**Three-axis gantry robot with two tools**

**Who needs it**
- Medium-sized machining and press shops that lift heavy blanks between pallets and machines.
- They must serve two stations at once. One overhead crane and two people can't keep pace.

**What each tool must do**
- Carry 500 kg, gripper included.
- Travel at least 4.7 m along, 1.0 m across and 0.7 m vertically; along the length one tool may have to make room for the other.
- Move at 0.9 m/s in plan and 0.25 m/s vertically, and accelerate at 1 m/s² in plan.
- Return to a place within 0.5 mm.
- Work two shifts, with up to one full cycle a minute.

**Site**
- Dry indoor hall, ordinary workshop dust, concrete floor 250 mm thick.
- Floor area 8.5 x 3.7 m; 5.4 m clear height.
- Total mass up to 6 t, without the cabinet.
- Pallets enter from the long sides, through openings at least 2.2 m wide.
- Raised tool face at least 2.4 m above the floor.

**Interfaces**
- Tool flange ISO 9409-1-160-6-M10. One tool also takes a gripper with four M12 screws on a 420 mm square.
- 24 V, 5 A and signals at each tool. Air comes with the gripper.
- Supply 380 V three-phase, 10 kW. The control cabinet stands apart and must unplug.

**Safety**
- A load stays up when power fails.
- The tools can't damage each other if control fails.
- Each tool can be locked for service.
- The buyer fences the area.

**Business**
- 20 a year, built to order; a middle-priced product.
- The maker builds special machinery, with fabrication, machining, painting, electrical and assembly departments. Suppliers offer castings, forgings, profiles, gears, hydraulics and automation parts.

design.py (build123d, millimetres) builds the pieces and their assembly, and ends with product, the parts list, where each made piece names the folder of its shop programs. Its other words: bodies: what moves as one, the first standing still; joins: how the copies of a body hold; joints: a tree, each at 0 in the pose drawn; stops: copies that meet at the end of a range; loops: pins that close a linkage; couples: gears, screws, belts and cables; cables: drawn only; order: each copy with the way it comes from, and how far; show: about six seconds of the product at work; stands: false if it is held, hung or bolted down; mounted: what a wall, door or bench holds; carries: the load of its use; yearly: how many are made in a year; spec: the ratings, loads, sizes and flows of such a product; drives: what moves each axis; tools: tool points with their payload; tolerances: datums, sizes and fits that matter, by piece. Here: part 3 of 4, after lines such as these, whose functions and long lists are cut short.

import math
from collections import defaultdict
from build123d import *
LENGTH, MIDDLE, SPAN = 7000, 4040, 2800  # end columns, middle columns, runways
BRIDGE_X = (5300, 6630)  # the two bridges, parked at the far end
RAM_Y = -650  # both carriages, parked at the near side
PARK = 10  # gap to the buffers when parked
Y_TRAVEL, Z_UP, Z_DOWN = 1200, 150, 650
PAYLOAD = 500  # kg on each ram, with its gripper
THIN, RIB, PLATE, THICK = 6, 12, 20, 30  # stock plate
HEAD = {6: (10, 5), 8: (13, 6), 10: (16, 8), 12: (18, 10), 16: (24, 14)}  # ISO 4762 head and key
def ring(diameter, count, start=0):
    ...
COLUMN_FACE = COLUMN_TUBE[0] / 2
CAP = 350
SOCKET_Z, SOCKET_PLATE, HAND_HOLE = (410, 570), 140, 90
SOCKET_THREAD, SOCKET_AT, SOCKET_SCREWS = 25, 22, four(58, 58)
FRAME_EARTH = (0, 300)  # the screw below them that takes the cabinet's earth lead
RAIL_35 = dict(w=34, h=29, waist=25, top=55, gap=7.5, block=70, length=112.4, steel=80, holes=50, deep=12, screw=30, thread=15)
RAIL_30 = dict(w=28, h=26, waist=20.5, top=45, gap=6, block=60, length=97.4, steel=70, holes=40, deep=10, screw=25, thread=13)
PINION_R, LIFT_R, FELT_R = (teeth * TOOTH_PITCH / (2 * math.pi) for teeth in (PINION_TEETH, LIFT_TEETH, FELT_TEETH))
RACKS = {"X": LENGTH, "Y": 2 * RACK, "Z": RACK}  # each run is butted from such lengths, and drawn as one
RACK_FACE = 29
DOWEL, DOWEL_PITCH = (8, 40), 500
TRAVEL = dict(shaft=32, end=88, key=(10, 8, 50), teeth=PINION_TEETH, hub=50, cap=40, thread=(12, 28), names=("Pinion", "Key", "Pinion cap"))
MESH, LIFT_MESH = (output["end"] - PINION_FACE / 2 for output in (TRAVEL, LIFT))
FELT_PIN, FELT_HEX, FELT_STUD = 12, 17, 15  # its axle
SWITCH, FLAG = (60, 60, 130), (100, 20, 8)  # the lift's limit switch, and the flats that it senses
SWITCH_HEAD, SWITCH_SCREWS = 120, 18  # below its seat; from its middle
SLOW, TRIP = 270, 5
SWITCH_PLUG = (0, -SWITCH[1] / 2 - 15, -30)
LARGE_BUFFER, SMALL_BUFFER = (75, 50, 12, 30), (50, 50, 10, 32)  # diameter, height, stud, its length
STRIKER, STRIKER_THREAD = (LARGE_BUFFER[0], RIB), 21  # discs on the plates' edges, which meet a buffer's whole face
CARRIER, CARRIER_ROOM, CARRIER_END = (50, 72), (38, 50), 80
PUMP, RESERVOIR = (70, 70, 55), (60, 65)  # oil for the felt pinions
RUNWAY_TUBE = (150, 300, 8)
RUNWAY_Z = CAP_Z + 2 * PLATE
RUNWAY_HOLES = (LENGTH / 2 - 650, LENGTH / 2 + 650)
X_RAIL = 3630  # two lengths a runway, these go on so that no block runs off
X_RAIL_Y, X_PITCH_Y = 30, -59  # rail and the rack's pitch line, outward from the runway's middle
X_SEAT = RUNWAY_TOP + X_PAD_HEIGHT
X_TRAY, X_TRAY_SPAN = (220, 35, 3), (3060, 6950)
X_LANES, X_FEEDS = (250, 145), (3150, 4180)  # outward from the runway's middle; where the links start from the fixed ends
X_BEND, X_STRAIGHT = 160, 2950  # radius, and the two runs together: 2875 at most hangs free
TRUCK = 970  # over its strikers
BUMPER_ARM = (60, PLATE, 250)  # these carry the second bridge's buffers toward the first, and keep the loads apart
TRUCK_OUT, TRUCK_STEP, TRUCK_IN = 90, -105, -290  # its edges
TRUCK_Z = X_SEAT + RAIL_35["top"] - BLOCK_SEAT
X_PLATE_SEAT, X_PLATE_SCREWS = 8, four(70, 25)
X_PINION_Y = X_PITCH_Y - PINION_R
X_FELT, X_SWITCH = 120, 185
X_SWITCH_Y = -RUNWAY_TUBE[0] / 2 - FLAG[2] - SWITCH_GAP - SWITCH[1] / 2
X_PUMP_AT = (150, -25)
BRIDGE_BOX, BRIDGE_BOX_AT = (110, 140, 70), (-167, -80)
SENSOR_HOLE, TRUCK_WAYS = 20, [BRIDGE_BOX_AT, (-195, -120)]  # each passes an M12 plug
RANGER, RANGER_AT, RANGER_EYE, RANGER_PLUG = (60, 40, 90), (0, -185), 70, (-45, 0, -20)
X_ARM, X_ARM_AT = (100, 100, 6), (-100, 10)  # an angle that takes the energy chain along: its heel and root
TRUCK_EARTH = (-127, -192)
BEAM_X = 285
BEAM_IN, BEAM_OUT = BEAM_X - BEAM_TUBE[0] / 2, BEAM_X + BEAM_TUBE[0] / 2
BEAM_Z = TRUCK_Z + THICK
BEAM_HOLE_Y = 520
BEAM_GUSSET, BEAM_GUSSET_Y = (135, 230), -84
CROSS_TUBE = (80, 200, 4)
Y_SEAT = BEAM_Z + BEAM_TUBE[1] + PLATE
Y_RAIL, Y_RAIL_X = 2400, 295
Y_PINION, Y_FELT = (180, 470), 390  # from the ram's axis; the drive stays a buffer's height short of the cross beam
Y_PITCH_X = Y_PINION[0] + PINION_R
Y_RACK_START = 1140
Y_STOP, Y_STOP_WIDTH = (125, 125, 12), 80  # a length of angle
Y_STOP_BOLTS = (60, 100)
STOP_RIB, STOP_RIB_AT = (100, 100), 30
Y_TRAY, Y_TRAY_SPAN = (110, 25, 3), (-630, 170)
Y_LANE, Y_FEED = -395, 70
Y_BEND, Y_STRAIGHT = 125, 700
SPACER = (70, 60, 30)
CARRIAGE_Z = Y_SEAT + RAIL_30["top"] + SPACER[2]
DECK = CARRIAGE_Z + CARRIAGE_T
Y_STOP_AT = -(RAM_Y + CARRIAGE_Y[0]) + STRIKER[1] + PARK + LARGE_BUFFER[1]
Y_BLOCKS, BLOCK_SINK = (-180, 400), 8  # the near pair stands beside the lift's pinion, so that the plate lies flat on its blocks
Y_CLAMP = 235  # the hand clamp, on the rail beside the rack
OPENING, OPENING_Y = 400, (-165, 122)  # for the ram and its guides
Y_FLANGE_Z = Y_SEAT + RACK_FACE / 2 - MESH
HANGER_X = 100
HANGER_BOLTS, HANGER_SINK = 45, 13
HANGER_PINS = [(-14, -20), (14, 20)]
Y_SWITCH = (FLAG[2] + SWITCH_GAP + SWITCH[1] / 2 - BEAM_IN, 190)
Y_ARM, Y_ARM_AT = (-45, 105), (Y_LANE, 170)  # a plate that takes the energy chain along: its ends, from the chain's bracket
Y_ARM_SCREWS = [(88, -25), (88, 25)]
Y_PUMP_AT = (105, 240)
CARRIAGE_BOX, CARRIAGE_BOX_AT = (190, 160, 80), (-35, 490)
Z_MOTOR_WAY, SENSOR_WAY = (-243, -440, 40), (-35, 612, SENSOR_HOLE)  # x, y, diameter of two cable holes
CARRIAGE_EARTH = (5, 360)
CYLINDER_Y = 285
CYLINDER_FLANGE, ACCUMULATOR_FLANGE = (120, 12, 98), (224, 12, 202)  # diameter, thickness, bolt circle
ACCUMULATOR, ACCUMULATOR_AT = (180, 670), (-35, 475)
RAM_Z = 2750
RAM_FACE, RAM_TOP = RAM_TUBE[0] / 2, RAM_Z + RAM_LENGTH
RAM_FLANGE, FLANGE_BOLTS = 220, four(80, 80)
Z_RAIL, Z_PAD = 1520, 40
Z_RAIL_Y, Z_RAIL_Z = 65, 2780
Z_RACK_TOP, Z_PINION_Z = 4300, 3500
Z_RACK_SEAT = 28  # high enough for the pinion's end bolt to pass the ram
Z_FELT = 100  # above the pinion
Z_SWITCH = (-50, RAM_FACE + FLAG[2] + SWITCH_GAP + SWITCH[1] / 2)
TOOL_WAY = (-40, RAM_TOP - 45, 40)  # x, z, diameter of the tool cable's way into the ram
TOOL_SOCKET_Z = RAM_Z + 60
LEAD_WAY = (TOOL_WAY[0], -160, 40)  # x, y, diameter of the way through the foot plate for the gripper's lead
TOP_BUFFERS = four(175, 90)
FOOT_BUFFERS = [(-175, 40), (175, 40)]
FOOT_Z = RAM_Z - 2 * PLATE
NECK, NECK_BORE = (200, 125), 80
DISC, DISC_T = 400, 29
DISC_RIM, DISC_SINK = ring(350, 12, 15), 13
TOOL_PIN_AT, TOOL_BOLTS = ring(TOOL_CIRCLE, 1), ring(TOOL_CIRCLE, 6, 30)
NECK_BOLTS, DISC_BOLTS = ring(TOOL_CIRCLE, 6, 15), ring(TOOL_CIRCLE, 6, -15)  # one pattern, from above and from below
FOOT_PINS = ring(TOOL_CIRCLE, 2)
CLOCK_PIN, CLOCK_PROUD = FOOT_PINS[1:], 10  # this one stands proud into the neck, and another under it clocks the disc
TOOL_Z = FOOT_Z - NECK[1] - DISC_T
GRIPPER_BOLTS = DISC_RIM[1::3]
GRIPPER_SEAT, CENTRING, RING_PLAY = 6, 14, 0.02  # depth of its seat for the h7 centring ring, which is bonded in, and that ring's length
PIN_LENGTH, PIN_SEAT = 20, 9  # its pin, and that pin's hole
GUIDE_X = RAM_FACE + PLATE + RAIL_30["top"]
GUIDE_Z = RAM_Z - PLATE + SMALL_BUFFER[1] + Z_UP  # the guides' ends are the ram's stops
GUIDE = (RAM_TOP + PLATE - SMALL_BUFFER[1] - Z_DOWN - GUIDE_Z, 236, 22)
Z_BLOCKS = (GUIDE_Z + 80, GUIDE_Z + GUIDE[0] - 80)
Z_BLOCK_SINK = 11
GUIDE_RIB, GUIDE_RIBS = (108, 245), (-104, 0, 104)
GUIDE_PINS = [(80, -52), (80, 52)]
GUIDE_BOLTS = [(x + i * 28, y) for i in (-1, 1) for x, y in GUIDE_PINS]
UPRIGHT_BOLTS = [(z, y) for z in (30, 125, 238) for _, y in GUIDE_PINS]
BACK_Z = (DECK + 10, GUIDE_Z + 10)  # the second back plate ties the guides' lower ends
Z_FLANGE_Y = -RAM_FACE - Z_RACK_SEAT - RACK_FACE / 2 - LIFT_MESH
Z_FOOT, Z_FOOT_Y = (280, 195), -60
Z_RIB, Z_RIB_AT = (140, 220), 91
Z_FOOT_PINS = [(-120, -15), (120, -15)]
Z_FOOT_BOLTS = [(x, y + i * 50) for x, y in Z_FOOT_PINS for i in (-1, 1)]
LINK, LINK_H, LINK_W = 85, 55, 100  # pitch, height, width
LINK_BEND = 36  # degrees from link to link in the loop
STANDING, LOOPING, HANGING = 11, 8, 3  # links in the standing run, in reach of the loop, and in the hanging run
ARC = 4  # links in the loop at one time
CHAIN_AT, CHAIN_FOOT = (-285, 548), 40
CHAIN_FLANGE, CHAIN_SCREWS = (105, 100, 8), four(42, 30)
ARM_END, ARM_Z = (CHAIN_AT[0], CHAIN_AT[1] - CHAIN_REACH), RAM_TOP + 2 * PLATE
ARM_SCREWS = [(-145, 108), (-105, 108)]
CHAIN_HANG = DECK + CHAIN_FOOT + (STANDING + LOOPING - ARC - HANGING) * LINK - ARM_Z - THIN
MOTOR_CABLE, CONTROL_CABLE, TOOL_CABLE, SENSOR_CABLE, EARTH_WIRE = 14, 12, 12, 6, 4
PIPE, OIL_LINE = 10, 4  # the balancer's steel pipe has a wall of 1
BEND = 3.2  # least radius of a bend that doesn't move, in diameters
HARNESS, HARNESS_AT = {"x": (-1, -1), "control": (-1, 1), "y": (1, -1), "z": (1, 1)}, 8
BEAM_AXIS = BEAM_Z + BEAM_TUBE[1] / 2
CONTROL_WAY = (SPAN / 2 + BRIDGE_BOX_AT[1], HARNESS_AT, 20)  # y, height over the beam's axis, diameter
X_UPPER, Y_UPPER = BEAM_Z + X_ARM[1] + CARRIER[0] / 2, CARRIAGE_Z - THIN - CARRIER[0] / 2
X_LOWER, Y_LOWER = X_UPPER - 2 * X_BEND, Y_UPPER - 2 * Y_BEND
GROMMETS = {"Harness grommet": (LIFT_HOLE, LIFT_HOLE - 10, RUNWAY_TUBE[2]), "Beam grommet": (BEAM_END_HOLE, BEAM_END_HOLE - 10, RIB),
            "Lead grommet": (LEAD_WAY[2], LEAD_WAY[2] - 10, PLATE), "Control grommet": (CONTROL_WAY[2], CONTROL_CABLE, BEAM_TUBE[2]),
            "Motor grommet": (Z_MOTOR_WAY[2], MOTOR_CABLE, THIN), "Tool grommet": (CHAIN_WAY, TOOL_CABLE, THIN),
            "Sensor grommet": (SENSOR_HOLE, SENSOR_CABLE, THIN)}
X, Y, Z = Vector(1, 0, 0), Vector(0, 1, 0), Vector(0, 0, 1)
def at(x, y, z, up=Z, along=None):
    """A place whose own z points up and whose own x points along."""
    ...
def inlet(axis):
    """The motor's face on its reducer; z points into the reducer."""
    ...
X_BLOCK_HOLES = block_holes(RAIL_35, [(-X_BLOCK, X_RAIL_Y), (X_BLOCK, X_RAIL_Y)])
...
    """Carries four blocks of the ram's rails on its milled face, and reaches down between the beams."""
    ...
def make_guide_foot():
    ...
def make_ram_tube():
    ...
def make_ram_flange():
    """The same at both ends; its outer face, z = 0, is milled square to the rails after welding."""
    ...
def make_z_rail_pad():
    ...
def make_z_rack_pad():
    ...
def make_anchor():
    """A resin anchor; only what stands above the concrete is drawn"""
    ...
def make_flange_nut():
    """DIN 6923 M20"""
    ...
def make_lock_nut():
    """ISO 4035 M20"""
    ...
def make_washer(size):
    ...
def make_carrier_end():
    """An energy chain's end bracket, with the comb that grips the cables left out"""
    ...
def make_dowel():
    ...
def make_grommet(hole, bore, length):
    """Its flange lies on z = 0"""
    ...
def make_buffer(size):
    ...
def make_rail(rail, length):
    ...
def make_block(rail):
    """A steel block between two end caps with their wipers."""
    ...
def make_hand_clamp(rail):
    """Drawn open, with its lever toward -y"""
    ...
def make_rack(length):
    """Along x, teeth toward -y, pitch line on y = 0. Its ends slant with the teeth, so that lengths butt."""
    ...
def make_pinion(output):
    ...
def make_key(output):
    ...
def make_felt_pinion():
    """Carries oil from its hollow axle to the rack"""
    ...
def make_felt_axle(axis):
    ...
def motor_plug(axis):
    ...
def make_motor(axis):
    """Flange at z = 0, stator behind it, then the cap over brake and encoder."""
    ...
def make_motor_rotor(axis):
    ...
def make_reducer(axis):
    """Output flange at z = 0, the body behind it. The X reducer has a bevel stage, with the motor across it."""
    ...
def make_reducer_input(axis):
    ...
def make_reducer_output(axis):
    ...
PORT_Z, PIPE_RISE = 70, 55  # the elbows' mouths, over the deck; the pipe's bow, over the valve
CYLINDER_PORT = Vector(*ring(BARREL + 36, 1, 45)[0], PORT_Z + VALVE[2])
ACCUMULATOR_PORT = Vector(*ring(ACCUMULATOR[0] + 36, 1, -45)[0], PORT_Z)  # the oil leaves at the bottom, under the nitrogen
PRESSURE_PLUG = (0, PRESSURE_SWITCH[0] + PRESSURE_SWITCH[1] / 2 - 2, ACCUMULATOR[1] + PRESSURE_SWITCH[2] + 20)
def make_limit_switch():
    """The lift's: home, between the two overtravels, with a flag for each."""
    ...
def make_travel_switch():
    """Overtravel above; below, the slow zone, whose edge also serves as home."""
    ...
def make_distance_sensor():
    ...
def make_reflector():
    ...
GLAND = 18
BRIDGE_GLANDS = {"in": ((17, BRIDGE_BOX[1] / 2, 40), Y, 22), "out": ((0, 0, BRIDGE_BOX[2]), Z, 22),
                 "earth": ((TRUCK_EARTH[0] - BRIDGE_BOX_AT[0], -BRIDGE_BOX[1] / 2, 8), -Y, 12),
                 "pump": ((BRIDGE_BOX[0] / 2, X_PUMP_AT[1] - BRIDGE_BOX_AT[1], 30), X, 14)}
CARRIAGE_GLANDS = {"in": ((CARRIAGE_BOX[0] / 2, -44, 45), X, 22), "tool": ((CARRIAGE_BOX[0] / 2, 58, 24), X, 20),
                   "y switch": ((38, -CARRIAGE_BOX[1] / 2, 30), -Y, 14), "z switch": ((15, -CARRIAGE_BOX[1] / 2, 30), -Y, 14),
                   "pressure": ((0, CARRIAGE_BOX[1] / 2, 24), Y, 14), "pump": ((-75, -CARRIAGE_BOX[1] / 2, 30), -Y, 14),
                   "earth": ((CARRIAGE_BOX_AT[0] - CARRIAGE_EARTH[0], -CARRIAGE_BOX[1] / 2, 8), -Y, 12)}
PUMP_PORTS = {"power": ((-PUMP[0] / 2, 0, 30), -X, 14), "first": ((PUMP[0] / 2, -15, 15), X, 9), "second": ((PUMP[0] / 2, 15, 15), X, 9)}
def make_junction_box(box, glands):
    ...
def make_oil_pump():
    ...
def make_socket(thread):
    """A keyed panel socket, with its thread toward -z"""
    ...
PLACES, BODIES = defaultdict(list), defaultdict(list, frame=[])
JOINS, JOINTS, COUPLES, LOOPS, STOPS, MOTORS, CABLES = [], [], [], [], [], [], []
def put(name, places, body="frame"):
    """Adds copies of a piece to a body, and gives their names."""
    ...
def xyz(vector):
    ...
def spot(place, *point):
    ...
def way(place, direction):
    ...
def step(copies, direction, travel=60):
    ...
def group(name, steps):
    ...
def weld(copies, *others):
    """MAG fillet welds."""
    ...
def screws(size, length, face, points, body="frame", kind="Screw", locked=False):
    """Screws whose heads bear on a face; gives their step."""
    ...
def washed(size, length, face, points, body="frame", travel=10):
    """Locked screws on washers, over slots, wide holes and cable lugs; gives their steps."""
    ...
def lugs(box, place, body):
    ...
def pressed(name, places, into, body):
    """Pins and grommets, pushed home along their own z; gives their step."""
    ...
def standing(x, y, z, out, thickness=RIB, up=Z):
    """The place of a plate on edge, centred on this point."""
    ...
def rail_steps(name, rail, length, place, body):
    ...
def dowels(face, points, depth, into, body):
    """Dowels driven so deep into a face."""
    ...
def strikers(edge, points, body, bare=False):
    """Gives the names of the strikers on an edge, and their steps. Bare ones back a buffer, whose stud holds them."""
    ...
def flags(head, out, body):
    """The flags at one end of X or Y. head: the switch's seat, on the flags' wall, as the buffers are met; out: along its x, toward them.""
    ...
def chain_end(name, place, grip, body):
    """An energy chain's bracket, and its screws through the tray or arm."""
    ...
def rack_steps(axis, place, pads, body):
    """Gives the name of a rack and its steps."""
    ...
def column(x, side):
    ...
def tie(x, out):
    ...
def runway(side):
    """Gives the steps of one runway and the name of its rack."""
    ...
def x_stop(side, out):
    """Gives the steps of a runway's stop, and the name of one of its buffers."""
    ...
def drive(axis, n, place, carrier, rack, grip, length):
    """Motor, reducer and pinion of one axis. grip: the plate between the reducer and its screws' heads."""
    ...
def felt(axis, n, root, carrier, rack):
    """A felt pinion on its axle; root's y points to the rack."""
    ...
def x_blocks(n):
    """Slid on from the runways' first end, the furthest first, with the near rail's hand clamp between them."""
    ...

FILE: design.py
def bridge(n, x_rack):
    """Gives the steps of a bridge, and the names that its carriage and stops need."""
    body, centre, names = f"bridge {n}", Pos(BRIDGE_X[n - 1], 0, 0), {}
    ends = [centre * Location((0, side * SPAN / 2, 0), (0, 0, 90 - 90 * side)) for side in (1, -1)]
    trucks = put("Truck plate", [end * Pos(0, 0, TRUCK_Z) for end in ends], body)
    beams = weld(put("Bridge beam", [centre * at(i * BEAM_X, 0, BEAM_AXIS, Z, -i * Y) for i in (-1, 1)], body), *trucks)
    steps, caps = [{"put": beams[:1]}, step(trucks, -Z), step(beams[1:], Z)], []
    for end, truck, pair in zip(ends, trucks, (beams, beams[::-1])):
        cross = put("Cross beam", end * Pos(0, TRUCK_IN + CROSS_TUBE[0] / 2, BEAM_Z + CROSS_TUBE[1] / 2), body)
        steps.append(step(weld(cross, truck, *beams), Z, 300))
        for i, beam in zip((-1, 1), pair):
            rib = put("Beam gusset", end * standing(i * BEAM_OUT, BEAM_GUSSET_Y, BEAM_Z, i * X), body)
            caps += put("Beam end plate", end * standing(i * BEAM_X, TRUCK_OUT - RIB / 2, BEAM_Z, i * X), body)
            steps.append(step(weld(rib + caps[-1:], truck, beam), Z, 300))
    if n == 2:
        for end, edge, truck in zip(ends, TRUCK_EDGES, trucks):
            root = end * Pos(0, 0, TRUCK_Z) * Location(edge)
            steps.append(step(weld(put("Bumper arm", [root * Pos(*p) for p in TRUCK_STRIKERS], body), truck), -X))
    far, flange = ends[0], X_SEAT + RACK_FACE / 2 + MESH
    tray = centre * at(-BEAM_OUT - Y_TRAY[0], Y_TRAY_SPAN[1], Y_LOWER - CARRIER[0] / 2 - Y_TRAY[2], Z, -Y)
    arm = far * at(*X_ARM_AT, BEAM_Z + X_ARM[1], -Z, Y)
    steps += [step(weld(put("Y tray", tray, body), beams[0]), -X), step(weld(put(("Long X arm", "Short X arm")[n - 1], arm, body), trucks[0]), Z)]
    for y, out in ((-PARK, -1), (Y_TRAVEL - PARK, 1)):
        steps.append(step(weld(flags(centre * at(-BEAM_IN, RAM_Y + Y_SWITCH[1] + y, CARRIAGE_Z, Z, Y), out, body), beams[0]), X))
    pads = [weld(put(piece, centre * at(Y_RAIL_X, 0, Y_SEAT - PLATE, Z, -Y), body), beams[1])[0] for piece in ("Y rack pad", "Near Y rack pad")]
    plain = weld(put("Y rail pad", [centre * at(-Y_RAIL_X, 0, Y_SEAT - PLATE, Z, i * Y) for i in (-1, 1)], body), beams[0])
    steps += [step([copy], Z) for copy in pads + plain]
    for i in (-1, 1):
        steps += rail_steps("Y rail", RAIL_30, Y_RAIL, centre * at(i * Y_RAIL_X, 0, Y_SEAT, Z, Y), body)
    names["rack"], more = rack_steps("Y", centre * at(Y_PITCH_X, Y_RACK_START, Y_SEAT, Z, -Y), pads, body)
    steps += more + chain_end("Y chain, fixed end", tray * Pos(*Y_TRAY_END, Y_TRAY[2]), Y_TRAY[2], body)
    steps += chain_end("X chain, moving end", far * Pos(X_ARM_AT[0] + X_ARM[0] / 2, X_LANES[n - 1], BEAM_Z + X_ARM[1]), X_ARM[2], body)
    box, switch, ranger = far * Pos(*BRIDGE_BOX_AT, BEAM_Z), far * Pos(X_SWITCH, X_SWITCH_Y, TRUCK_Z), far * Pos(*RANGER_AT, TRUCK_Z)
    place, pump = far * at(0, X_PINION_Y, flange, -Z, -X), far * Pos(*X_PUMP_AT, BEAM_Z)
    seats = [end * Pos(0, X_PINION_Y, BEAM_Z - X_PLATE_SEAT) for end in ends]
    plates = put("X drive plate", seats, body)
    steps += [step(put("Travel switch", switch, body) + put(("Reflector", "Distance sensor")[n - 1], ranger, body), -Z),
              *washed(6, 45, far * Pos(0, 0, BEAM_Z), X_SWITCH_HOLES, body),
              group(f"x unit {n}", [{"put": plates[:1]}, *drive("X", n, place, body, x_rack, RIB, 25)]), step([f"@x unit {n}"], Z, 150), step(plates[1:], Z)]
    steps += [s for seat in seats for s in washed(8, 25, seat * Pos(0, 0, RIB), X_PLATE_SCREWS, body)]
    steps += [pressed("Beam grommet", [far * at(-BEAM_X, TRUCK_OUT, BEAM_AXIS, Y)], caps, body),
              pressed("Harness grommet", [centre * at(-BEAM_OUT, BEAM_HOLE_Y, BEAM_AXIS, -X)], beams, body),
              pressed("Control grommet", [centre * at(-BEAM_IN, CONTROL_WAY[0], BEAM_AXIS + CONTROL_WAY[1], X)], beams, body),
              pressed("Sensor grommet", [far * at(*p, TRUCK_Z, -Z) for p in TRUCK_WAYS[:n]], n * trucks[:1], body),
              step(put("Oil pump", pump, body), Z, 300), lugs(PUMP, pump, body),
              step(put("Bridge box", box, body), Z, 300), lugs(BRIDGE_BOX, box, body), *washed(6, 12, far * Pos(0, 0, BEAM_Z), [TRUCK_EARTH], body),
              felt("X", n, far * at(*X_FELT_AT, TRUCK_Z, -Z, -X), body, x_rack)]
    for end in reversed(ends):
        for edge in TRUCK_EDGES:
            face = end * Pos(0, 0, TRUCK_Z) * Location(edge)
            out = -round(way(face, Z).X)
            between = (n, out) in ((1, 1), (2, -1))  # eight buffers between the two bridges, which meet in pairs
            if (n, out) == (2, -1):
                face *= Pos(0, 0, -BUMPER_ARM[2])
            names["strikers", out], more = strikers(face, TRUCK_STRIKERS, body, between)
            steps += more
            if between:
                names["bumpers"] = put("Large buffer", [face * at(*p, -STRIKER[1], -Z) for p in TRUCK_STRIKERS], body)
                steps.append(step(names["bumpers"], out * X, 40))
    # Lowered on its blocks a little to the near side, then pushed into mesh.
    steps = [group(body, steps), {"put": [f"@{body}"], "path": [[0, -12, 0], [0, 0, 400]]}]
    steps += [s for end in ends for s in washed(8, 40, end * Pos(0, 0, BEAM_Z), X_BLOCK_HOLES, body)]
    steps += washed(8, 40, ends[1] * Pos(0, 0, BEAM_Z), X_CLAMP_HOLES, body)
    for y in (Y_BLOCKS[1], Y_CLAMP, Y_BLOCKS[0]):
        places = [centre * at(i * Y_RAIL_X, RAM_Y + y, Y_SEAT, Z, Y) for i in (-1, 1)]
        copies = put("Y clamp", places[1], f"carriage {n}") if y == Y_CLAMP else put("Y block", places, f"carriage {n}")
        steps.append(step(copies, -Y, SPAN / 2 + RAM_Y + y + 200))
    for end, key in zip(ends, ("far buffer", "near buffer")):
        for i in (-1, 1):
            foot, name = end * Pos(i * Y_RAIL_X, Y_STOP_AT - SPAN / 2, Y_SEAT), f"y stop {len(PLACES['Y stop']) + 1}"
            angle = put("Y stop", foot * Pos(-Y_STOP_WIDTH / 2, 0, 0), body)
            ribs = weld(put("Stop rib", [foot * standing(j * STOP_RIB_AT, Y_STOP[2], Y_STOP[2], Y, THIN) for j in (-1, 1)], body), *angle)
            names[key], = put("Large buffer", foot * at(0, 0, Y_BUFFER_Z, -Y), body)
            steps += [group(name, [{"put": angle}, step(ribs, Z, 130), step([names[key]], way(foot, -Y))]), step([f"@{name}"], Z, 150),
                      screws(12, 30, foot * Pos(0, 0, Y_STOP[2]), [(0, y) for y in Y_STOP_BOLTS], body, locked=True)]
    names.update(box=box, pump=pump, switch=switch, ranger=ranger, motor=place * inlet("X"))
    return steps, names


def carriage(n, names):
    body, centre = f"carriage {n}", Pos(BRIDGE_X[n - 1], RAM_Y, 0)
    deck, under = centre * Pos(0, 0, DECK), centre * Pos(0, 0, CARRIAGE_Z)
    names["plate"], = put("Carriage plate", under, body)
    arm = under * Pos(*Y_ARM_AT, -THIN)
    hanger, slide = centre * Pos(HANGER_X, Y_PINION[1], Y_FLANGE_Z + PLATE), centre * Pos(*Y_PINION, Y_FLANGE_Z)
    place, box = slide * at(0, 0, 0, Z, -Y), under * at(*CARRIAGE_BOX_AT, 0, -Z, -X)
    pump = under * at(*Y_PUMP_AT, 0, -Z, -Y)
    unit = [{"put": put("Y drive plate", slide, body)}, *drive("Y", n, place, body, names["rack"], PLATE, 35)]
    post, = put("Y hanger", hanger, body)
    steps = [{"put": [names["plate"]]}, step([post], -Z), screws(12, 30, deck * Pos(0, 0, -HANGER_SINK), HANGER_HOLES, body, locked=True),
             dowels(deck * Pos(HANGER_X, Y_PINION[1], 0), HANGER_PINS, DOWEL[1], post, body),
             step(put("Y arm", arm, body), -Z), screws(8, 25, arm * at(0, 0, 0, -Z), Y_ARM_SCREWS, body, locked=True),
             *chain_end("Y chain, moving end", arm * at(0, 0, 0, -Z, Y), THIN, body),
             step(put("Carriage box", box, body), -Z), lugs(CARRIAGE_BOX, box, body), *washed(6, 12, under * at(*CARRIAGE_EARTH, 0, -Z), [(0, 0)], body),
             step(put("Oil pump", pump, body), -Z), lugs(PUMP, pump, body),
             pressed("Sensor grommet", [deck * Pos(*SENSOR_WAY[:2])], [names["plate"]], body),
             pressed("Tool grommet", [under * at(*CHAIN_AT, 0, -Z)], [names["plate"]], body),
             pressed("Motor grommet", [deck * Pos(*Z_MOTOR_WAY[:2])], [names["plate"]], body),
             felt("Y", n, under * at(*Y_FELT_AT, 0, -Z, Y), body, names["rack"]),
             group(f"y unit {n}", unit), step([f"@y unit {n}"], -Z, 150),
             *washed(12, 40, hanger * at(0, 0, -PLATE, -Z), HANGER_TAPS, body)]
    for edge, key in zip(DECK_EDGES, ("near strikers", "far strikers")):
        names[key], more = strikers(under * Location(edge), DECK_STRIKERS, body)
        steps += more
    spacers = put("Block spacer", [under * at(i * Y_RAIL_X, y, -SPACER[2], Z, Y) for i in (-1, 1) for y in Y_BLOCKS], body)
    spacers += put("Clamp spacer", under * at(Y_RAIL_X, Y_CLAMP, -SPACER[2], Z, Y), body)
    switches = [under * at(*Y_SWITCH, 0, Z, Y), under * at(*Z_SWITCH, 0, Z, -X)]
    names.update(carriage_box=box, carriage_pump=pump, switches=switches, y_motor=place * inlet("Y"))
    return [step(spacers, Z), group(body, steps), {"put": [f"@{body}"], "path": [[-25, 0, 0], [0, 0, 500]]},
            screws(8, 55, deck * Pos(0, 0, -BLOCK_SINK), Y_BLOCK_HOLES, body, locked=True),
            dowels(hanger * at(0, 0, -PLATE, -Z), [(x, -y) for x, y in HANGER_PINS], DOWEL[1], post, body),
            step(put("Travel switch", switches[0], body) + put("Limit switch", switches[1], body), -Z, 100), *washed(6, 40, deck, DECK_SWITCH_HOLES, body)]

def ram(n, names):
    body, carrier, centre = f"ram {n}", f"carriage {n}", Pos(BRIDGE_X[n - 1], RAM_Y, 0)
    post, = put("Ram tube", centre * at(0, 0, RAM_Z, -X, Z), body)
    flanges = weld(put("Ram flange", [centre * Pos(0, 0, RAM_Z - PLATE), centre * at(0, 0, RAM_TOP + PLATE, -Z)], body), post)
    steps = [{"put": [post]}, step(flanges[:1], -Z), step(flanges[1:], Z)]
    seats = [centre * at(i * RAM_FACE, j * Z_RAIL_Y, Z_RAIL_Z, i * X, Z) for i in (-1, 1) for j in (-1, 1)]
    steps += [step(weld(put("Z rail pad", seat, body), post), way(seat, Z)) for seat in seats]
    rack_seat = centre * at(0, -RAM_FACE, Z_RACK_TOP, -Y, -Z)
    pads = weld(put("Z rack pad", rack_seat, body), post)
    steps.append(step(pads, -Y))
    heights = (TRIP - Z_UP - FLAG[0] / 2, FLAG[0] / 2 - PARK, Z_DOWN - TRIP + FLAG[0] / 2)  # upper overtravel, home, lower overtravel
    flats = [centre * at(Z_SWITCH[0] + i * SWITCH_SCREWS, RAM_FACE, CARRIAGE_Z - SWITCH_HEAD + z, Y, Z) for i, z in zip((-1, 0, 1), heights)]
    steps.append(step(weld(put("Flag", flats, body), post), Y))
    for seat in seats:
        steps += rail_steps("Z rail", RAIL_30, Z_RAIL, seat * Pos(Z_RAIL / 2, 0, PLATE), body)
    rack, more = rack_steps("Z", rack_seat * Pos(0, 0, Z_RACK_SEAT), pads, body)
    socket = centre * at(TOOL_WAY[0], -RAM_FACE, TOOL_SOCKET_Z, -Y)
    steps += more + [step(put("Tool socket", socket, body), -Y), pressed("Tool grommet", [centre * at(TOOL_WAY[0], RAM_FACE, TOOL_WAY[1], Y)], [post], body)]
    for z in reversed(Z_BLOCKS):
        steps.append(step(put("Z block", [seat * Pos(z - Z_RAIL_Z, 0, PLATE) for seat in seats], carrier), -Z, z - RAM_Z + 100))
    feet = []
    for i in (-1, 1):
        side, name = centre * Rot(0, 0, 90 - 90 * i), f"guide {len(PLACES['Guide plate']) + 1}"
        face, foot = side * at(GUIDE_X, 0, GUIDE_Z, X, Z), side * Pos(GUIDE_X + GUIDE[2], 0, DECK)
        names["guide"], = put("Guide plate", face, carrier)
        back = foot * at(0, 0, PLATE, X, Z)
        sole, = put("Guide foot", foot, carrier)
        upright, = weld(put("Guide upright", back, carrier), sole)
        ribs = weld(put("Guide rib", [foot * standing(RIB, y, PLATE, X) for y in GUIDE_RIBS], carrier), upright, sole)
        steps += [step([names["guide"]], i * X), screws(8, 20, face * Pos(0, 0, GUIDE[2] - Z_BLOCK_SINK), Z_BLOCK_HOLES, carrier, locked=True),
                  group(name, [{"put": [sole]}, step([upright], Z), step(ribs, i * X, 150)]), step([f"@{name}"], i * X),
                  screws(12, 30, back * Pos(0, 0, RIB), UPRIGHT_BOLTS, carrier, locked=True)]
        feet += [screws(12, 40, foot * Pos(0, 0, PLATE), GUIDE_BOLTS, carrier, locked=True),
                 dowels(foot * Pos(0, 0, PLATE), GUIDE_PINS, DOWEL[1], names["plate"], carrier)]
    upper, lower = (centre * at(0, GUIDE[1] / 2, z, Y, -X) for z in BACK_Z)
    back = put("Back plate", upper, carrier)
    boss = weld(put("Lock boss", upper * Pos(*LOCK_TAP[0], -RIB), carrier), *back)
    steps += [group(f"back {n}", [{"put": back}, step(boss, -Y)]), step([f"@back {n}"], Y),
              screws(10, 30, upper * Pos(0, 0, RIB), BACK_HOLES, carrier, locked=True),
              step(put("Lock pin", upper * Pos(*LOCK_TAP[0], RIB), carrier), Y, 40)]
    steps = [group(body, steps), step([f"@{body}"], Z, DECK - RAM_Z + 100), *feet,
             step(put("Back plate", lower, carrier), Y), screws(10, 30, lower * Pos(0, 0, RIB), BACK_HOLES, carrier, locked=True)]

    place = centre * at(-LIFT_R, Z_FLANGE_Y, Z_PINION_Z, Y, Z)
    foot = centre * Pos(-LIFT_R, Z_FLANGE_Y + Z_FOOT_Y, DECK)
    sole, = put("Z drive foot", foot, carrier)
    upright, = weld(put("Z drive plate", centre * at(-LIFT_R, Z_FLANGE_Y + PLATE, Z_PINION_Z, -Y, X), carrier), sole)
    ribs = weld(put("Z drive rib", [foot * standing(i * Z_RIB_AT, -Z_FOOT_Y, PLATE, -Y) for i in (-1, 1)], carrier), sole, upright)
    unit = [{"put": [sole]}, step([upright], Z), step(ribs, -Y, 170), *drive("Z", n, place, carrier, rack, PLATE, 35),
            felt("Z", n, place * Pos(Z_FELT, LIFT_R - FELT_R, PLATE), carrier, rack)]
    steps += [group(f"z unit {n}", unit), {"put": [f"@z unit {n}"], "path": [[-12, 0, 0], [0, 0, 15], [0, -200, 0], [0, 0, 200]]},
              *washed(12, 40, foot * Pos(0, 0, PLATE), Z_FOOT_BOLTS, carrier), dowels(foot * Pos(0, 0, PLATE), Z_FOOT_PINS, DOWEL[1], names["plate"], carrier)]

    top, sole = centre * Pos(0, 0, RAM_TOP + PLATE), centre * Pos(0, 0, FOOT_Z)
    lower = put("Small buffer", [top * at(*p, 0, -Z) for p in TOP_BUFFERS], body)
    upper = put("Small buffer", [sole * Pos(*p, PLATE) for p in FOOT_BUFFERS], body)
    tool = centre * at(0, 0, TOOL_Z, -Z)
    arm = put("Chain arm", top * Pos(0, 0, PLATE), body)
    names["disc"], = put("Tool disc", tool * Pos(0, 0, -DISC_T), body)
    plate, = put("Foot plate", sole, body)
    neck, = put("Flange neck", sole * Pos(0, 0, -NECK[1]), body)
    below = sole * at(0, 0, 0, -Z)
    steps += [group(f"top {n}", [{"put": put("Top plate", top, body)}, step(lower, -Z), step(put("Nut", [top * Pos(*p, PLATE) for p in TOP_BUFFERS], body), Z, 20)]),
              step([f"@top {n}"], Z), screws(12, 40, top * Pos(0, 0, PLATE), FLANGE_BOLTS, body, locked=True),
              step(arm, Z), screws(8, 20, top * Pos(0, 0, PLATE + THIN), ARM_SCREWS, body, locked=True),
              pressed("Tool grommet", [top * at(*ARM_END, PLATE, -Z)], arm, body),
              group(f"foot {n}", [{"put": [plate]}, step(upper, Z), step(put("Nut", [sole * at(*p, 0, -Z) for p in FOOT_BUFFERS], body), -Z, 20),
                                  pressed("Lead grommet", [sole * Pos(*LEAD_WAY[:2], PLATE)], [plate], body)]),
              step([f"@foot {n}"], -Z, 100), screws(12, 40, below, FLANGE_BOLTS, body, locked=True),
              dowels(below, FOOT_PINS[:1], DOWEL[1], flanges[0], body), dowels(below, CLOCK_PIN, DOWEL[1] - CLOCK_PROUD, flanges[0], body),
              group(f"neck {n}", [{"put": [neck]}, step([names["disc"]], -Z), dowels(tool, CLOCK_PIN, DISC_T + DOWEL[1] / 2, neck, body)]),
              step([f"@neck {n}"], -Z), screws(12, 180, tool * Pos(0, 0, -DISC_SINK), DISC_BOLTS, body, locked=True)]
    if n == 1:
        gripper, centring = put("Gripper plate", tool, body), put("Centring ring", tool * Pos(0, 0, GRIPPER_SEAT - CENTRING), body)
        JOINS.append([*centring, *gripper, "glue"])  # retaining compound
        steps += [group("gripper", [{"put": gripper}, step(centring, Z),
                                    pressed("Tool pin", [tool * at(*TOOL_PIN_AT[0], PIN_SEAT - 1, -Z)], gripper, body)]), step(["@gripper"], -Z),
                  *(screws(size, 30, tool * Pos(0, 0, RIB), points, body, "Countersunk screw", locked=True) for size, points in ((10, TOOL_BOLTS), (12, GRIPPER_BOLTS)))]

    # The balancer pulls the ram up by its foot plate.
    barrel, bottle = centre * Pos(0, CYLINDER_Y, DECK), centre * Pos(*ACCUMULATOR_AT, DECK)
    steps += [step(put("Balance cylinder", barrel, carrier) + put("Balance rod", barrel, body), Z, 700),
              screws(8, 25, barrel * Pos(0, 0, CYLINDER_FLANGE[1]), ring(CYLINDER_FLANGE[2], 4), carrier, locked=True),
              step(put("Flange nut", sole * at(0, CYLINDER_Y, 0, -Z), body), -Z),
              step(put("Accumulator", bottle, carrier), Z),
              screws(8, 25, bottle * Pos(0, 0, ACCUMULATOR_FLANGE[1]), ring(ACCUMULATOR_FLANGE[2], 4), carrier, locked=True)]
    names.update(lower=lower[-1], upper=upper[-1], socket=socket, z_motor=place * inlet("Z"), barrel=barrel, bottle=bottle)
    return steps


def chain(n, names):
    foot = at(BRIDGE_X[n - 1] + CHAIN_AT[0], RAM_Y + CHAIN_AT[1], DECK, Z, -Y)
    place, on = foot * Pos(0, 0, CHAIN_FOOT), f"carriage {n}"
    copies = put("Standing chain", place, on)
    place, names["links"] = place * Pos(0, 0, STANDING * LINK), []
    for k in range(LOOPING):
        name, bend = f"chain {n} link {k + 1}", LINK_BEND * (k >= LOOPING - ARC)
        place *= Rot(0, bend, 0)
        copies += put("Chain link", place, name)
        JOINTS.append({"name": name, "type": "hinge", "on": on, "moves": name, "at": xyz(place.position), "axis": [1, 0, 0],
                       "range": [-55 - bend, 55 - bend], "limp": True})
        names["links"].append((name, place))
        place, on = place * Pos(0, 0, LINK), name
    place *= Rot(0, LINK_BEND, 0)
    copies += put("Hanging chain", place, f"ram {n}")
    LOOPS.append({"between": [on, f"ram {n}"], "at": xyz(place.position), "axis": [1, 0, 0]})
    end = Pos(BRIDGE_X[n - 1] + ARM_END[0], RAM_Y + ARM_END[1], ARM_Z + THIN + CHAIN_FLANGE[2])
    # Its links snap together: the cheeks of one spring open over the pins of the last.
    return [step(copies[:1], Z), *[{"put": [copy], "in_place": "opened"} for copy in copies[1:]],
            {**screws(6, 16, foot * Pos(0, 0, CHAIN_FLANGE[2]), CHAIN_SCREWS, f"carriage {n}", locked=True), "travel": 300},
            screws(6, 16, end, CHAIN_HOLES, f"ram {n}", locked=True)]


MOTOR_ORANGE, CONTROL_GREY, OIL_WHITE, EARTH_GREEN = "#c8641e plastic", "#6e7173 plastic", "#d8d4c4 plastic", "#6fa82a plastic"


def on(body, *points, rolls=False):
    """Corners of a cable's way; two that roll make the half circle of an energy chain."""
    return [(body, Vector(point), rolls) for point in points]


def cable(diameter, corners, finish="black rubber"):
    """A cable from corner to corner, with bends of three diameters or more."""
    bodies, points, rolling = zip(*corners)
    ways = [(b - a).normalized() for a, b in zip(points, points[1:])]
    loops = [(b - a).length / 2 - 1 for a, b, first, second in zip(points, points[1:], rolling, rolling[1:]) if first and second for _ in (a, b)]
    through = [[bodies[0], xyz(points[0]), xyz(ways[0])]]
    for (body, point, rolls), before, after in zip(corners[1:], ways, ways[1:]):
        lead = (loops.pop(0) if rolls else BEND * diameter) * math.tan(math.radians(before.get_angle(after)) / 2)
        through += [[body, xyz(point + k * lead * along), xyz(along)] for k, along in ((-1, before), (1, after))[:2 if lead > 0.5 else 1]]
    CABLES.append({"d": diameter, "finish": finish, "through": through + [[bodies[-1], xyz(points[-1]), xyz(ways[-1])]]})


def beside(corners, offset):
    """The corners of a cable that keeps its place in a harness, whose middle has these corners."""
    points = [point for _, point, _ in corners]
    ways, shifted = [(b - a).normalized() for a, b in zip(points, points[1:])], []
    for (body, point, rolls), before, after in zip(corners, ways[:1] + ways, ways + ways[-1:]):
        mitre = (before + after).normalized()
        shifted.append((body, point + offset - before * (offset.dot(mitre) / before.dot(mitre)), rolls))
        offset -= 2 * offset.dot(mitre) * mitre
    return shifted


def energy_chain(fixed, moving, straight, along, bodies):
    """The middle of a chain, from the mouth of one bracket to that of the other."""
    reach = (straight + (moving - fixed).dot(along)) / 2 + (moving.Z - fixed.Z) / 2
    turn = fixed + reach * along
    corners = on(bodies[0], fixed) + on(bodies[1], turn, (turn.X, turn.Y, moving.Z), rolls=True) + on(bodies[1], moving)
    cable(CARRIER[0], corners, "#2e2e30 plastic")
    return corners + on(bodies[1], moving - CARRIER_END * along)


def gland(box, glands, name):
    root, out, _ = glands[name]
    return spot(box, *(Vector(root) + out * GLAND))


def earth(body, start, screw):
    """From a box's earth terminal to a ring lug on bare steel; the guides' balls are no earth path"""
    cable(EARTH_WIRE, on(body, start, screw + HEAD[6][0] / 2 * Y), EARTH_GREEN)


def wire_harness(n, names):
    """Each motor's cable runs unbroken from its socket: up the column, along inside the runway, through the X chain to the bridge,
    and for Y and Z on through the first beam and the Y chain to the carriage. The control cable stops at each box on that way"""
    body, carrier, x0, inner = f"bridge {n}", f"carriage {n}", BRIDGE_X[n - 1], 2 * n - 3
    apart, level, lane = inner * (2 * HARNESS_AT + 1), RUNWAY_Z + RUNWAY_TUBE[1] / 2, SPAN / 2 + X_LANES[n - 1]
    y, x = SPAN / 2 + apart, RUNWAY_HOLES[0] + apart
    to_bridge = on("frame", (MIDDLE, y, SOCKET_Z[n - 1]), (MIDDLE, y, level), (x, y, level), (x, lane, level),
                   (X_TRAY_SPAN[0] - 110, lane, level), (X_TRAY_SPAN[0] - 20, lane, X_LOWER))
    mouth = Vector(x0 + X_ARM_AT[0] + (X_ARM[0] + CARRIER_END) / 2, lane, X_UPPER)
    to_bridge += energy_chain(Vector(X_FEEDS[n - 1], lane, X_LOWER), mouth, X_STRAIGHT, X, ("frame", body))
    x = x0 + Y_LANE
    to_carriage = on(body, (x0 - BEAM_X, lane, BEAM_AXIS), (x0 - BEAM_X, BEAM_HOLE_Y, BEAM_AXIS), (x, BEAM_HOLE_Y, BEAM_AXIS),
                     (x, Y_TRAY_SPAN[1] + 190, BEAM_AXIS), (x, Y_TRAY_SPAN[1] + 60, Y_LOWER))
    mouth = Vector(x, RAM_Y + Y_ARM_AT[1] - CARRIER_END / 2, Y_UPPER)
    to_carriage += energy_chain(Vector(x, Y_FEED, Y_LOWER), mouth, Y_STRAIGHT, -Y, (body, carrier))
    first, second = {}, {}
    for name, (i, j) in HARNESS.items():
        corners = beside(to_bridge + to_carriage, Vector(i, j) * HARNESS_AT)
        socket, riser = spot(SUPPLY[n - 1], j * SOCKET_AT, i * SOCKET_AT, -16), corners[0][1]
        first[name], second[name] = on("frame", socket, (riser.X, riser.Y, socket.Z)) + corners[1:len(to_bridge)], corners[len(to_bridge):]

    end, plug = first["x"][-1][1], spot(names["motor"], *motor_plug("X"))
    cable(MOTOR_CABLE, first["x"] + on(body, end - 60 * X, (end.X - 60, plug.Y, plug.Z), plug), MOTOR_ORANGE)
    end, box = first["control"][-1][1], gland(names["box"], BRIDGE_GLANDS, "in")
    cable(CONTROL_CABLE, first["control"] + on(body, (box.X, end.Y, end.Z), box + 50 * Y, box), CONTROL_GREY)
    box, inside, end = gland(names["box"], BRIDGE_GLANDS, "out"), second["control"][0][1], second["control"][-1][1]
    last = gland(names["carriage_box"], CARRIAGE_GLANDS, "in")
    cable(CONTROL_CABLE, on(body, box, (box.X, box.Y, inside.Z), (inside.X, box.Y, inside.Z)) + second["control"][1:]
          + on(carrier, end + 115 * Y, (last.X - 45, end.Y + 115, end.Z + 15), last - 45 * X, last), CONTROL_GREY)
    end, plug = second["y"][-1][1], spot(names["y_motor"], *motor_plug("Y"))
    drop = Vector(x0 - 120, end.Y + 80, end.Z)
    cable(MOTOR_CABLE, first["y"] + second["y"] + on(carrier, end + 80 * Y, drop, (drop.X, drop.Y, plug.Z), plug - 70 * X, plug), MOTOR_ORANGE)
    end, plug, hole = second["z"][-1][1], spot(names["z_motor"], *motor_plug("Z")), Vector(x0 + Z_MOTOR_WAY[0], RAM_Y + Z_MOTOR_WAY[1])
    cable(MOTOR_CABLE, first["z"] + second["z"] + on(carrier, end + 55 * Y, (hole.X, end.Y + 55, end.Z), (hole.X, hole.Y + 200, end.Z), (hole.X, hole.Y, end.Z - 15),
                                                    (hole.X, hole.Y, plug.Z), (hole.X, plug.Y, plug.Z), plug), MOTOR_ORANGE)


def wire_bridge(n, names):
    """From the box on the truck to its switch, sensor and pump"""
    body, x0 = f"bridge {n}", BRIDGE_X[n - 1]
    earth(body, gland(names["box"], BRIDGE_GLANDS, "earth"), Vector(x0 + TRUCK_EARTH[0], SPAN / 2 + TRUCK_EARTH[1], BEAM_Z + 6))
    box, plug = names["box"].position, spot(names["switch"], *SWITCH_PLUG)
    passing = SPAN / 2 + X_SWITCH_Y - SWITCH[1] / 2
    cable(SENSOR_CABLE, on(body, box, (box.X, box.Y, plug.Z), (box.X + 60, passing, plug.Z), (plug.X - 100, passing, plug.Z), plug - (50, 30, 0), plug - 30 * Y, plug))
    if n == 2:
        box, plug = Vector(x0 + TRUCK_WAYS[1][0], SPAN / 2 + TRUCK_WAYS[1][1], BEAM_Z), spot(names["ranger"], *RANGER_PLUG)
        cable(SENSOR_CABLE, on(body, box, (box.X, box.Y, plug.Z - 5), plug - 80 * X, plug))
    cable(SENSOR_CABLE, on(body, gland(names["box"], BRIDGE_GLANDS, "pump"), gland(names["pump"], PUMP_PORTS, "power")))
    start, axle = gland(names["pump"], PUMP_PORTS, "first"), Vector(x0 + X_FELT_AT[0], SPAN / 2 + X_FELT_AT[1], TRUCK_Z + FELT_STUD)
    cable(OIL_LINE, on(body, start, start + 16 * X, (start.X + 16, axle.Y, start.Z + 15), (axle.X, axle.Y, start.Z + 15), axle), OIL_WHITE)


def wire_carriage(n, names):
    """From the box under the carriage to every unit"""
    body, centre = f"carriage {n}", Vector(BRIDGE_X[n - 1], RAM_Y, 0)
    box = {name: gland(names["carriage_box"], CARRIAGE_GLANDS, name) for name in CARRIAGE_GLANDS}
    earth(body, box["earth"], centre + Vector(*CARRIAGE_EARTH, CARRIAGE_Z - 6))
    start, plug = box["y switch"], spot(names["switches"][0], *SWITCH_PLUG)
    cable(SENSOR_CABLE, on(body, start, (start.X, plug.Y + 45, start.Z), plug + 35 * X, plug))
    cable(SENSOR_CABLE, on(body, box["z switch"], spot(names["switches"][1], *SWITCH_PLUG)))
    start, plug, hole = box["pressure"], spot(names["bottle"], *PRESSURE_PLUG), centre + Vector(*SENSOR_WAY[:2], DECK + 50)
    close = names["bottle"].position + (ACCUMULATOR[0] + SENSOR_CABLE + 2) / 2 * Y
    cable(SENSOR_CABLE, on(body, start, (hole.X, hole.Y, start.Z), hole, close + 130 * Z, (close.X, close.Y, plug.Z), plug))
    start, end = spot(names["bottle"], *ACCUMULATOR_PORT), spot(names["barrel"], *CYLINDER_PORT)
    cable(PIPE, on(body, start, (start.X, start.Y, end.Z + PIPE_RISE), end + PIPE_RISE * Z, end), "zinc steel")
    plug, first, second = (gland(names["carriage_pump"], PUMP_PORTS, port) for port in PUMP_PORTS)
    cable(SENSOR_CABLE, on(body, box["pump"], box["pump"] - 25 * Y, plug + 25 * Y, plug))
    axle = centre + Vector(*Y_FELT_AT, first.Z) - FELT_HEX / 2 * Y
    cable(OIL_LINE, on(body, first, first - 20 * Y, (axle.X, first.Y - 20, first.Z), axle), OIL_WHITE)
    axle, clear = centre + Vector(FELT_HEX / 2 - FELT_R, Z_FLANGE_Y + 2 * PLATE, Z_PINION_Z + Z_FELT), centre.X + OPENING / 2 + 15
    rise = centre + Vector(RAM_FACE, OPENING_Y[0] + 10, second.Z)
    cable(OIL_LINE, on(body, second, second - 40 * Y, (clear, second.Y - 40, second.Z), (clear, rise.Y, rise.Z), rise, rise + 120 * Z,
                       (rise.X, axle.Y, axle.Z), axle), OIL_WHITE)

    # The tool cable follows the energy chain, link by link, and runs down inside the ram.
    start, foot, arm = box["tool"], centre + Vector(*CHAIN_AT), centre + Vector(*ARM_END)
    inside, end = centre + Vector(TOOL_WAY[0], 0, TOOL_WAY[1]), spot(names["socket"], 0, 0, -16)
    cable(TOOL_CABLE, on(body, start, start - 20 * X, foot + (start.Z - 26) * Z, foot + (DECK + CHAIN_FOOT + (STANDING - 0.5) * LINK) * Z))
    standing_run = CABLES.pop()["through"]
    cable(TOOL_CABLE, on(f"ram {n}", arm + (ARM_Z + CHAIN_HANG + (HANGING - 0.5) * LINK) * Z, arm + inside.Z * Z, inside + 190 * Y, inside,
                         (inside.X, inside.Y, end.Z), end))
    CABLES[-1]["through"][:0] = standing_run + [[link, xyz(spot(place, 0, 0, LINK / 2)), xyz(way(place, Z))] for link, place in names["links"]]


X_RANGE = (LARGE_BUFFER[1] - CAP / 2 + TRUCK / 2 - BRIDGE_X[0], PARK)
ORDER, TOOLS = [], []
for column_x in (0, MIDDLE, LENGTH):
    ORDER += column(column_x, -1) + column(column_x, 1)
del ORDER[0]["from"], ORDER[0]["travel"]
SUPPLY = [at(MIDDLE + COLUMN_FACE + THIN, SPAN / 2, z, X) for z in SOCKET_Z]
for number, panel in enumerate(SUPPLY, 1):
    sockets = [put("Control socket" if name == "control" else "Motor socket", panel * Pos(j * SOCKET_AT, i * SOCKET_AT))[0] for name, (i, j) in HARNESS.items()]
    ORDER += [group(f"sockets {number}", [{"put": put("Socket plate", panel * Pos(0, 0, -THIN))}, step(sockets, X)]), step([f"@sockets {number}"], X),
              screws(6, 16, panel, SOCKET_SCREWS, locked=True)]
ORDER += washed(6, 12, at(MIDDLE + COLUMN_FACE, SPAN / 2 + FRAME_EARTH[0], FRAME_EARTH[1], X), [(0, 0)])
ORDER += tie(0, -1) + tie(LENGTH, 1) + runway(-1)[0]
far_steps, X_RACK = runway(1)
ORDER += far_steps + x_blocks(2) + x_blocks(1)
UNITS = {}
for number in (1, 2):
    bridge_steps, UNITS[number] = bridge(number, X_RACK)
    ORDER += bridge_steps
END_BUFFER = {}
for stop_end in (-1, 1):
    for stop_side in (-1, 1):
        stop_steps, END_BUFFER[stop_end] = x_stop(stop_side, stop_end)
        ORDER += stop_steps
for number, unit in UNITS.items():
    x0, first = BRIDGE_X[number - 1], number == 1
    # The bridges share one track: each range ends where the other bridge stands; the controller and the distance sensor keep them apart.
    x_range = X_RANGE if first else (X_RANGE[0] - PARK, PARK)
    JOINTS += [
        {"name": f"x{number}", "type": "slide", "on": "frame", "moves": f"bridge {number}", "at": [x0, SPAN / 2 + X_RAIL_Y, TRUCK_Z], "axis": [1, 0, 0],
         "range": list(x_range), **({} if first else {"after": {"x1": X_RANGE[0]}})},
        {"name": f"y{number}", "type": "slide", "on": f"bridge {number}", "moves": f"carriage {number}", "at": [x0, RAM_Y, CARRIAGE_Z], "axis": [0, 1, 0],
         "range": [-PARK, Y_TRAVEL - PARK]},
        {"name": f"z{number}", "type": "slide", "on": f"carriage {number}", "moves": f"ram {number}", "at": [x0, RAM_Y, DECK], "axis": [0, 0, 1],
         "range": [-Z_DOWN, Z_UP]}]
    ORDER += carriage(number, unit) + ram(number, unit) + chain(number, unit)
    outer = [unit["strikers", -1][1], END_BUFFER[-1]] if first else [unit["strikers", 1][0], END_BUFFER[1]]
    STOPS += [{"joint": f"x{number}", "at": x_range[0] if first else PARK, "between": outer},
              {"joint": f"x{number}", "at": PARK if first else x_range[0], "between": [UNITS[1]["bumpers"][0], UNITS[2]["bumpers"][0]]},
              {"joint": f"y{number}", "at": -PARK, "between": [unit["near strikers"][0], unit["near buffer"]]},
              {"joint": f"y{number}", "at": Y_TRAVEL - PARK, "between": [unit["far strikers"][1], unit["far buffer"]]},
              {"joint": f"z{number}", "at": -Z_DOWN, "between": [unit["lower"], unit["guide"]]},
              {"joint": f"z{number}", "at": Z_UP, "between": [unit["upper"], unit["guide"]]}]
    TOOLS.append({"on": unit["disc"], "at": [x0, RAM_Y, TOOL_Z], "payload_kg": PAYLOAD})
    wire_harness(number, unit)
    wire_bridge(number, unit)
    wire_carriage(number, unit)
JOINTS.sort(key=lambda joint: joint["type"] != "slide")


if __name__ == "__main__":
    assembly = Compound(children=[
        *[place * piece for piece in [make_cap_plate()] for place in PLACES["Cap plate"]],  # Cap plate
        *[place * piece for piece in [make_anchor()] for place in PLACES["Anchor"]],  # Anchor
        *[place * piece for piece in [make_long_floor_plate()] for place in PLACES["Long floor plate"]],  # Long floor plate
        *[place * piece for piece in [make_long_base_plate()] for place in PLACES["Long base plate"]],  # Long base plate
        *[place * piece for piece in [make_column_tube()] for place in PLACES["Column tube"]],  # Column tube
        *[place * piece for piece in [make_brace()] for place in PLACES["Brace"]],  # Brace
        *[place * piece for piece in [make_foot_gusset()] for place in PLACES["Foot gusset"]],  # Foot gusset
        *[place * piece for piece in [make_cap_gusset()] for place in PLACES["Cap gusset"]],  # Cap gusset
        *[place * piece for piece in [make_tie_pad()] for place in PLACES["Tie pad"]],  # Tie pad
        *[place * piece for piece in [make_lock_nut()] for place in PLACES["Lock nut"]],  # Lock nut
        *[place * piece for piece in [make_flange_nut()] for place in PLACES["Flange nut"]],  # Flange nut
        *[place * piece for piece in [make_floor_plate()] for place in PLACES["Floor plate"]],  # Floor plate
        *[place * piece for piece in [make_base_plate()] for place in PLACES["Base plate"]],  # Base plate
        *[place * piece for piece in [make_supply_column_tube()] for place in PLACES["Supply column tube"]],  # Supply column tube
        *[place * piece for piece in [make_socket(SOCKET_THREAD)] for place in PLACES["Motor socket"]],  # Motor socket
        *[place * piece for piece in [make_socket(SOCKET_THREAD)] for place in PLACES["Control socket"]],  # Control socket
        *[place * piece for piece in [make_socket_plate()] for place in PLACES["Socket plate"]],  # Socket plate
        *[place * piece for piece in [make_washer(6)] for place in PLACES["Washer M6"]],  # Washer M6
        *[place * piece for piece in [make_tie_tube()] for place in PLACES["Tie tube"]],  # Tie tube
        *[place * piece for piece in [make_tie_cap()] for place in PLACES["Tie cap"]],  # Tie cap
        *[place * piece for piece in [make_tie_flange()] for place in PLACES["Tie flange"]],  # Tie flange
        *[place * piece for piece in [make_long_runway_tube()] for place in PLACES["Long runway tube"]],  # Long runway tube
        *[place * piece for piece in [make_short_runway_tube()] for place in PLACES["Short runway tube"]],  # Short runway tube
        *[place * piece for piece in [make_saddle()] for place in PLACES["Saddle"]],  # Saddle
        *[place * piece for piece in [make_outer_gusset()] for place in PLACES["Outer gusset"]],  # Outer gusset
        *[place * piece for piece in [make_inner_gusset()] for place in PLACES["Inner gusset"]],  # Inner gusset
        *[place * piece for piece in [make_runway_end_plate()] for place in PLACES["Runway end plate"]],  # Runway end plate
        *[place * piece for piece in [make_rest_pad()] for place in PLACES["Rest pad"]],  # Rest pad
        *[place * piece for piece in [make_x_rail_pad()] for place in PLACES["X rail pad"]],  # X rail pad
        *[place * piece for piece in [make_rail(RAIL_35, X_RAIL)] for place in PLACES["X rail"]],  # X rail
        *[place * piece for piece in [make_long_far_runway_tube()] for place in PLACES["Long far runway tube"]],  # Long far runway tube
        *[place * piece for piece in [make_short_far_runway_tube()] for place in PLACES["Short far runway tube"]],  # Short far runway tube
        *[place * piece for piece in [make_x_rack_pad()] for place in PLACES["X rack pad"]],  # X rack pad
        *[place * piece for piece in [make_x_tray()] for place in PLACES["X tray"]],  # X tray
        *[place * piece for piece in [make_flag()] for place in PLACES["Flag"]],  # Flag
        *[place * piece for piece in [make_slow_flag()] for place in PLACES["Slow flag"]],  # Slow flag
        *[place * piece for piece in [make_rack(RACKS["X"])] for place in PLACES["X rack"]],  # X rack
        *[place * piece for piece in [make_dowel()] for place in PLACES["Dowel"]],  # Dowel
        *[place * piece for piece in [make_grommet(*GROMMETS["Harness grommet"])] for place in PLACES["Harness grommet"]],  # Harness grommet
        *[place * piece for piece in [make_carrier_end()] for place in PLACES["X chain, fixed end"]],  # X chain, fixed end
        *[place * piece for piece in [make_block(RAIL_35)] for place in PLACES["X block"]],  # X block
        *[place * piece for piece in [make_hand_clamp(RAIL_35)] for place in PLACES["X clamp"]],  # X clamp
        *[place * piece for piece in [make_truck_plate()] for place in PLACES["Truck plate"]],  # Truck plate
        *[place * piece for piece in [make_bumper_arm()] for place in PLACES["Bumper arm"]],  # Bumper arm
        *[place * piece for piece in [make_bridge_beam()] for place in PLACES["Bridge beam"]],  # Bridge beam
        *[place * piece for piece in [make_cross_beam()] for place in PLACES["Cross beam"]],  # Cross beam
        *[place * piece for piece in [make_beam_gusset()] for place in PLACES["Beam gusset"]],  # Beam gusset
        *[place * piece for piece in [make_beam_end_plate()] for place in PLACES["Beam end plate"]],  # Beam end plate
        *[place * piece for piece in [make_y_tray()] for place in PLACES["Y tray"]],  # Y tray
        *[place * piece for piece in [make_long_x_arm()] for place in PLACES["Long X arm"]],  # Long X arm
        *[place * piece for piece in [make_y_rack_pad()] for place in PLACES["Y rack pad"]],  # Y rack pad
        *[place * piece for piece in [make_near_y_rack_pad()] for place in PLACES["Near Y rack pad"]],  # Near Y rack pad
        *[place * piece for piece in [make_y_rail_pad()] for place in PLACES["Y rail pad"]],  # Y rail pad
        *[place * piece for piece in [make_rail(RAIL_30, Y_RAIL)] for place in PLACES["Y rail"]],  # Y rail
        *[place * piece for piece in [make_rack(RACKS["Y"])] for place in PLACES["Y rack"]],  # Y rack
        *[place * piece for piece in [make_carrier_end()] for place in PLACES["Y chain, fixed end"]],  # Y chain, fixed end
        *[place * piece for piece in [make_carrier_end()] for place in PLACES["X chain, moving end"]],  # X chain, moving end
        *[place * piece for piece in [make_x_drive_plate()] for place in PLACES["X drive plate"]],  # X drive plate
        *[place * piece for piece in [make_travel_switch()] for place in PLACES["Travel switch"]],  # Travel switch
        *[place * piece for piece in [make_reflector()] for place in PLACES["Reflector"]],  # Reflector
        *[place * piece for piece in [make_reducer("X")] for place in PLACES["X reducer"]],  # X reducer
        *[place * piece for piece in [make_reducer_output("X")] for place in PLACES["X reducer output"]],  # X reducer output
        *[place * piece for piece in [make_reducer_input("X")] for place in PLACES["X reducer input"]],  # X reducer input
        *[place * piece for piece in [make_motor("X")] for place in PLACES["X servo motor"]],  # X servo motor
        *[place * piece for piece in [make_motor_rotor("X")] for place in PLACES["X servo rotor"]],  # X servo rotor
        *[place * piece for piece in [make_pinion(TRAVEL)] for place in PLACES["Pinion"]],  # Pinion
        *[place * piece for piece in [make_key(TRAVEL)] for place in PLACES["Key"]],  # Key
        *[place * piece for piece in [make_pinion_cap()] for place in PLACES["Pinion cap"]],  # Pinion cap
        *[place * piece for piece in [make_washer(8)] for place in PLACES["Washer M8"]],  # Washer M8
        *[place * piece for piece in [make_grommet(*GROMMETS["Beam grommet"])] for place in PLACES["Beam grommet"]],  # Beam grommet
        *[place * piece for piece in [make_grommet(*GROMMETS["Control grommet"])] for place in PLACES["Control grommet"]],  # Control grommet
        *[place * piece for piece in [make_grommet(*GROMMETS["Sensor grommet"])] for place in PLACES["Sensor grommet"]],  # Sensor grommet
        *[place * piece for piece in [make_oil_pump()] for place in PLACES["Oil pump"]],  # Oil pump
        *[place * piece for piece in [make_junction_box(BRIDGE_BOX, BRIDGE_GLANDS)] for place in PLACES["Bridge box"]],  # Bridge box

        *[place * piece for piece in [make_felt_axle("X")] for place in PLACES["X felt axle"]],  # X felt axle
        *[place * piece for piece in [make_felt_pinion()] for place in PLACES["X felt pinion"]],  # X felt pinion
        *[place * piece for piece in [make_striker()] for place in PLACES["Striker"]],  # Striker
        *[place * piece for piece in [make_buffer(LARGE_BUFFER)] for place in PLACES["Large buffer"]],  # Large buffer
        *[place * piece for piece in [make_block(RAIL_30)] for place in PLACES["Y block"]],  # Y block
        *[place * piece for piece in [make_hand_clamp(RAIL_30)] for place in PLACES["Y clamp"]],  # Y clamp
        *[place * piece for piece in [make_y_stop()] for place in PLACES["Y stop"]],  # Y stop
        *[place * piece for piece in [make_stop_rib()] for place in PLACES["Stop rib"]],  # Stop rib
        *[place * piece for piece in [make_short_x_arm()] for place in PLACES["Short X arm"]],  # Short X arm
        *[place * piece for piece in [make_distance_sensor()] for place in PLACES["Distance sensor"]],  # Distance sensor
        *[place * piece for piece in [make_x_stop_plate()] for place in PLACES["X stop plate"]],  # X stop plate
        *[place * piece for piece in [make_carriage_plate()] for place in PLACES["Carriage plate"]],  # Carriage plate
        *[place * piece for piece in [make_y_drive_plate()] for place in PLACES["Y drive plate"]],  # Y drive plate
        *[place * piece for piece in [make_reducer("Y")] for place in PLACES["Y reducer"]],  # Y reducer
        *[place * piece for piece in [make_reducer_output("Y")] for place in PLACES["Y reducer output"]],  # Y reducer output
        *[place * piece for piece in [make_reducer_input("Y")] for place in PLACES["Y reducer input"]],  # Y reducer input
        *[place * piece for piece in [make_motor("Y")] for place in PLACES["Y servo motor"]],  # Y servo motor
        *[place * piece for piece in [make_motor_rotor("Y")] for place in PLACES["Y servo rotor"]],  # Y servo rotor
        *[place * piece for piece in [make_y_hanger()] for place in PLACES["Y hanger"]],  # Y hanger
        *[place * piece for piece in [make_y_arm()] for place in PLACES["Y arm"]],  # Y arm
        *[place * piece for piece in [make_carrier_end()] for place in PLACES["Y chain, moving end"]],  # Y chain, moving end
        *[place * piece for piece in [make_junction_box(CARRIAGE_BOX, CARRIAGE_GLANDS)] for place in PLACES["Carriage box"]],  # Carriage box
        *[place * piece for piece in [make_grommet(*GROMMETS["Tool grommet"])] for place in PLACES["Tool grommet"]],  # Tool grommet
        *[place * piece for piece in [make_grommet(*GROMMETS["Motor grommet"])] for place in PLACES["Motor grommet"]],  # Motor grommet
        *[place * piece for piece in [make_felt_axle("Y")] for place in PLACES["Y felt axle"]],  # Y felt axle
        *[place * piece for piece in [make_felt_pinion()] for place in PLACES["Y felt pinion"]],  # Y felt pinion
        *[place * piece for piece in [make_washer(12)] for place in PLACES["Washer M12"]],  # Washer M12
        *[place * piece for piece in [make_block_spacer()] for place in PLACES["Block spacer"]],  # Block spacer
        *[place * piece for piece in [make_clamp_spacer()] for place in PLACES["Clamp spacer"]],  # Clamp spacer
        *[place * piece for piece in [make_limit_switch()] for place in PLACES["Limit switch"]],  # Limit switch
        *[place * piece for piece in [make_ram_tube()] for place in PLACES["Ram tube"]],  # Ram tube
        *[place * piece for piece in [make_ram_flange()] for place in PLACES["Ram flange"]],  # Ram flange
        *[place * piece for piece in [make_z_rail_pad()] for place in PLACES["Z rail pad"]],  # Z rail pad
        *[place * piece for piece in [make_z_rack_pad()] for place in PLACES["Z rack pad"]],  # Z rack pad
        *[place * piece for piece in [make_rail(RAIL_30, Z_RAIL)] for place in PLACES["Z rail"]],  # Z rail
        *[place * piece for piece in [make_rack(RACKS["Z"])] for place in PLACES["Z rack"]],  # Z rack
        *[place * piece for piece in [make_socket(20)] for place in PLACES["Tool socket"]],  # Tool socket
        *[place * piece for piece in [make_block(RAIL_30)] for place in PLACES["Z block"]],  # Z block
        *[place * piece for piece in [make_guide_plate()] for place in PLACES["Guide plate"]],  # Guide plate
        *[place * piece for piece in [make_guide_foot()] for place in PLACES["Guide foot"]],  # Guide foot
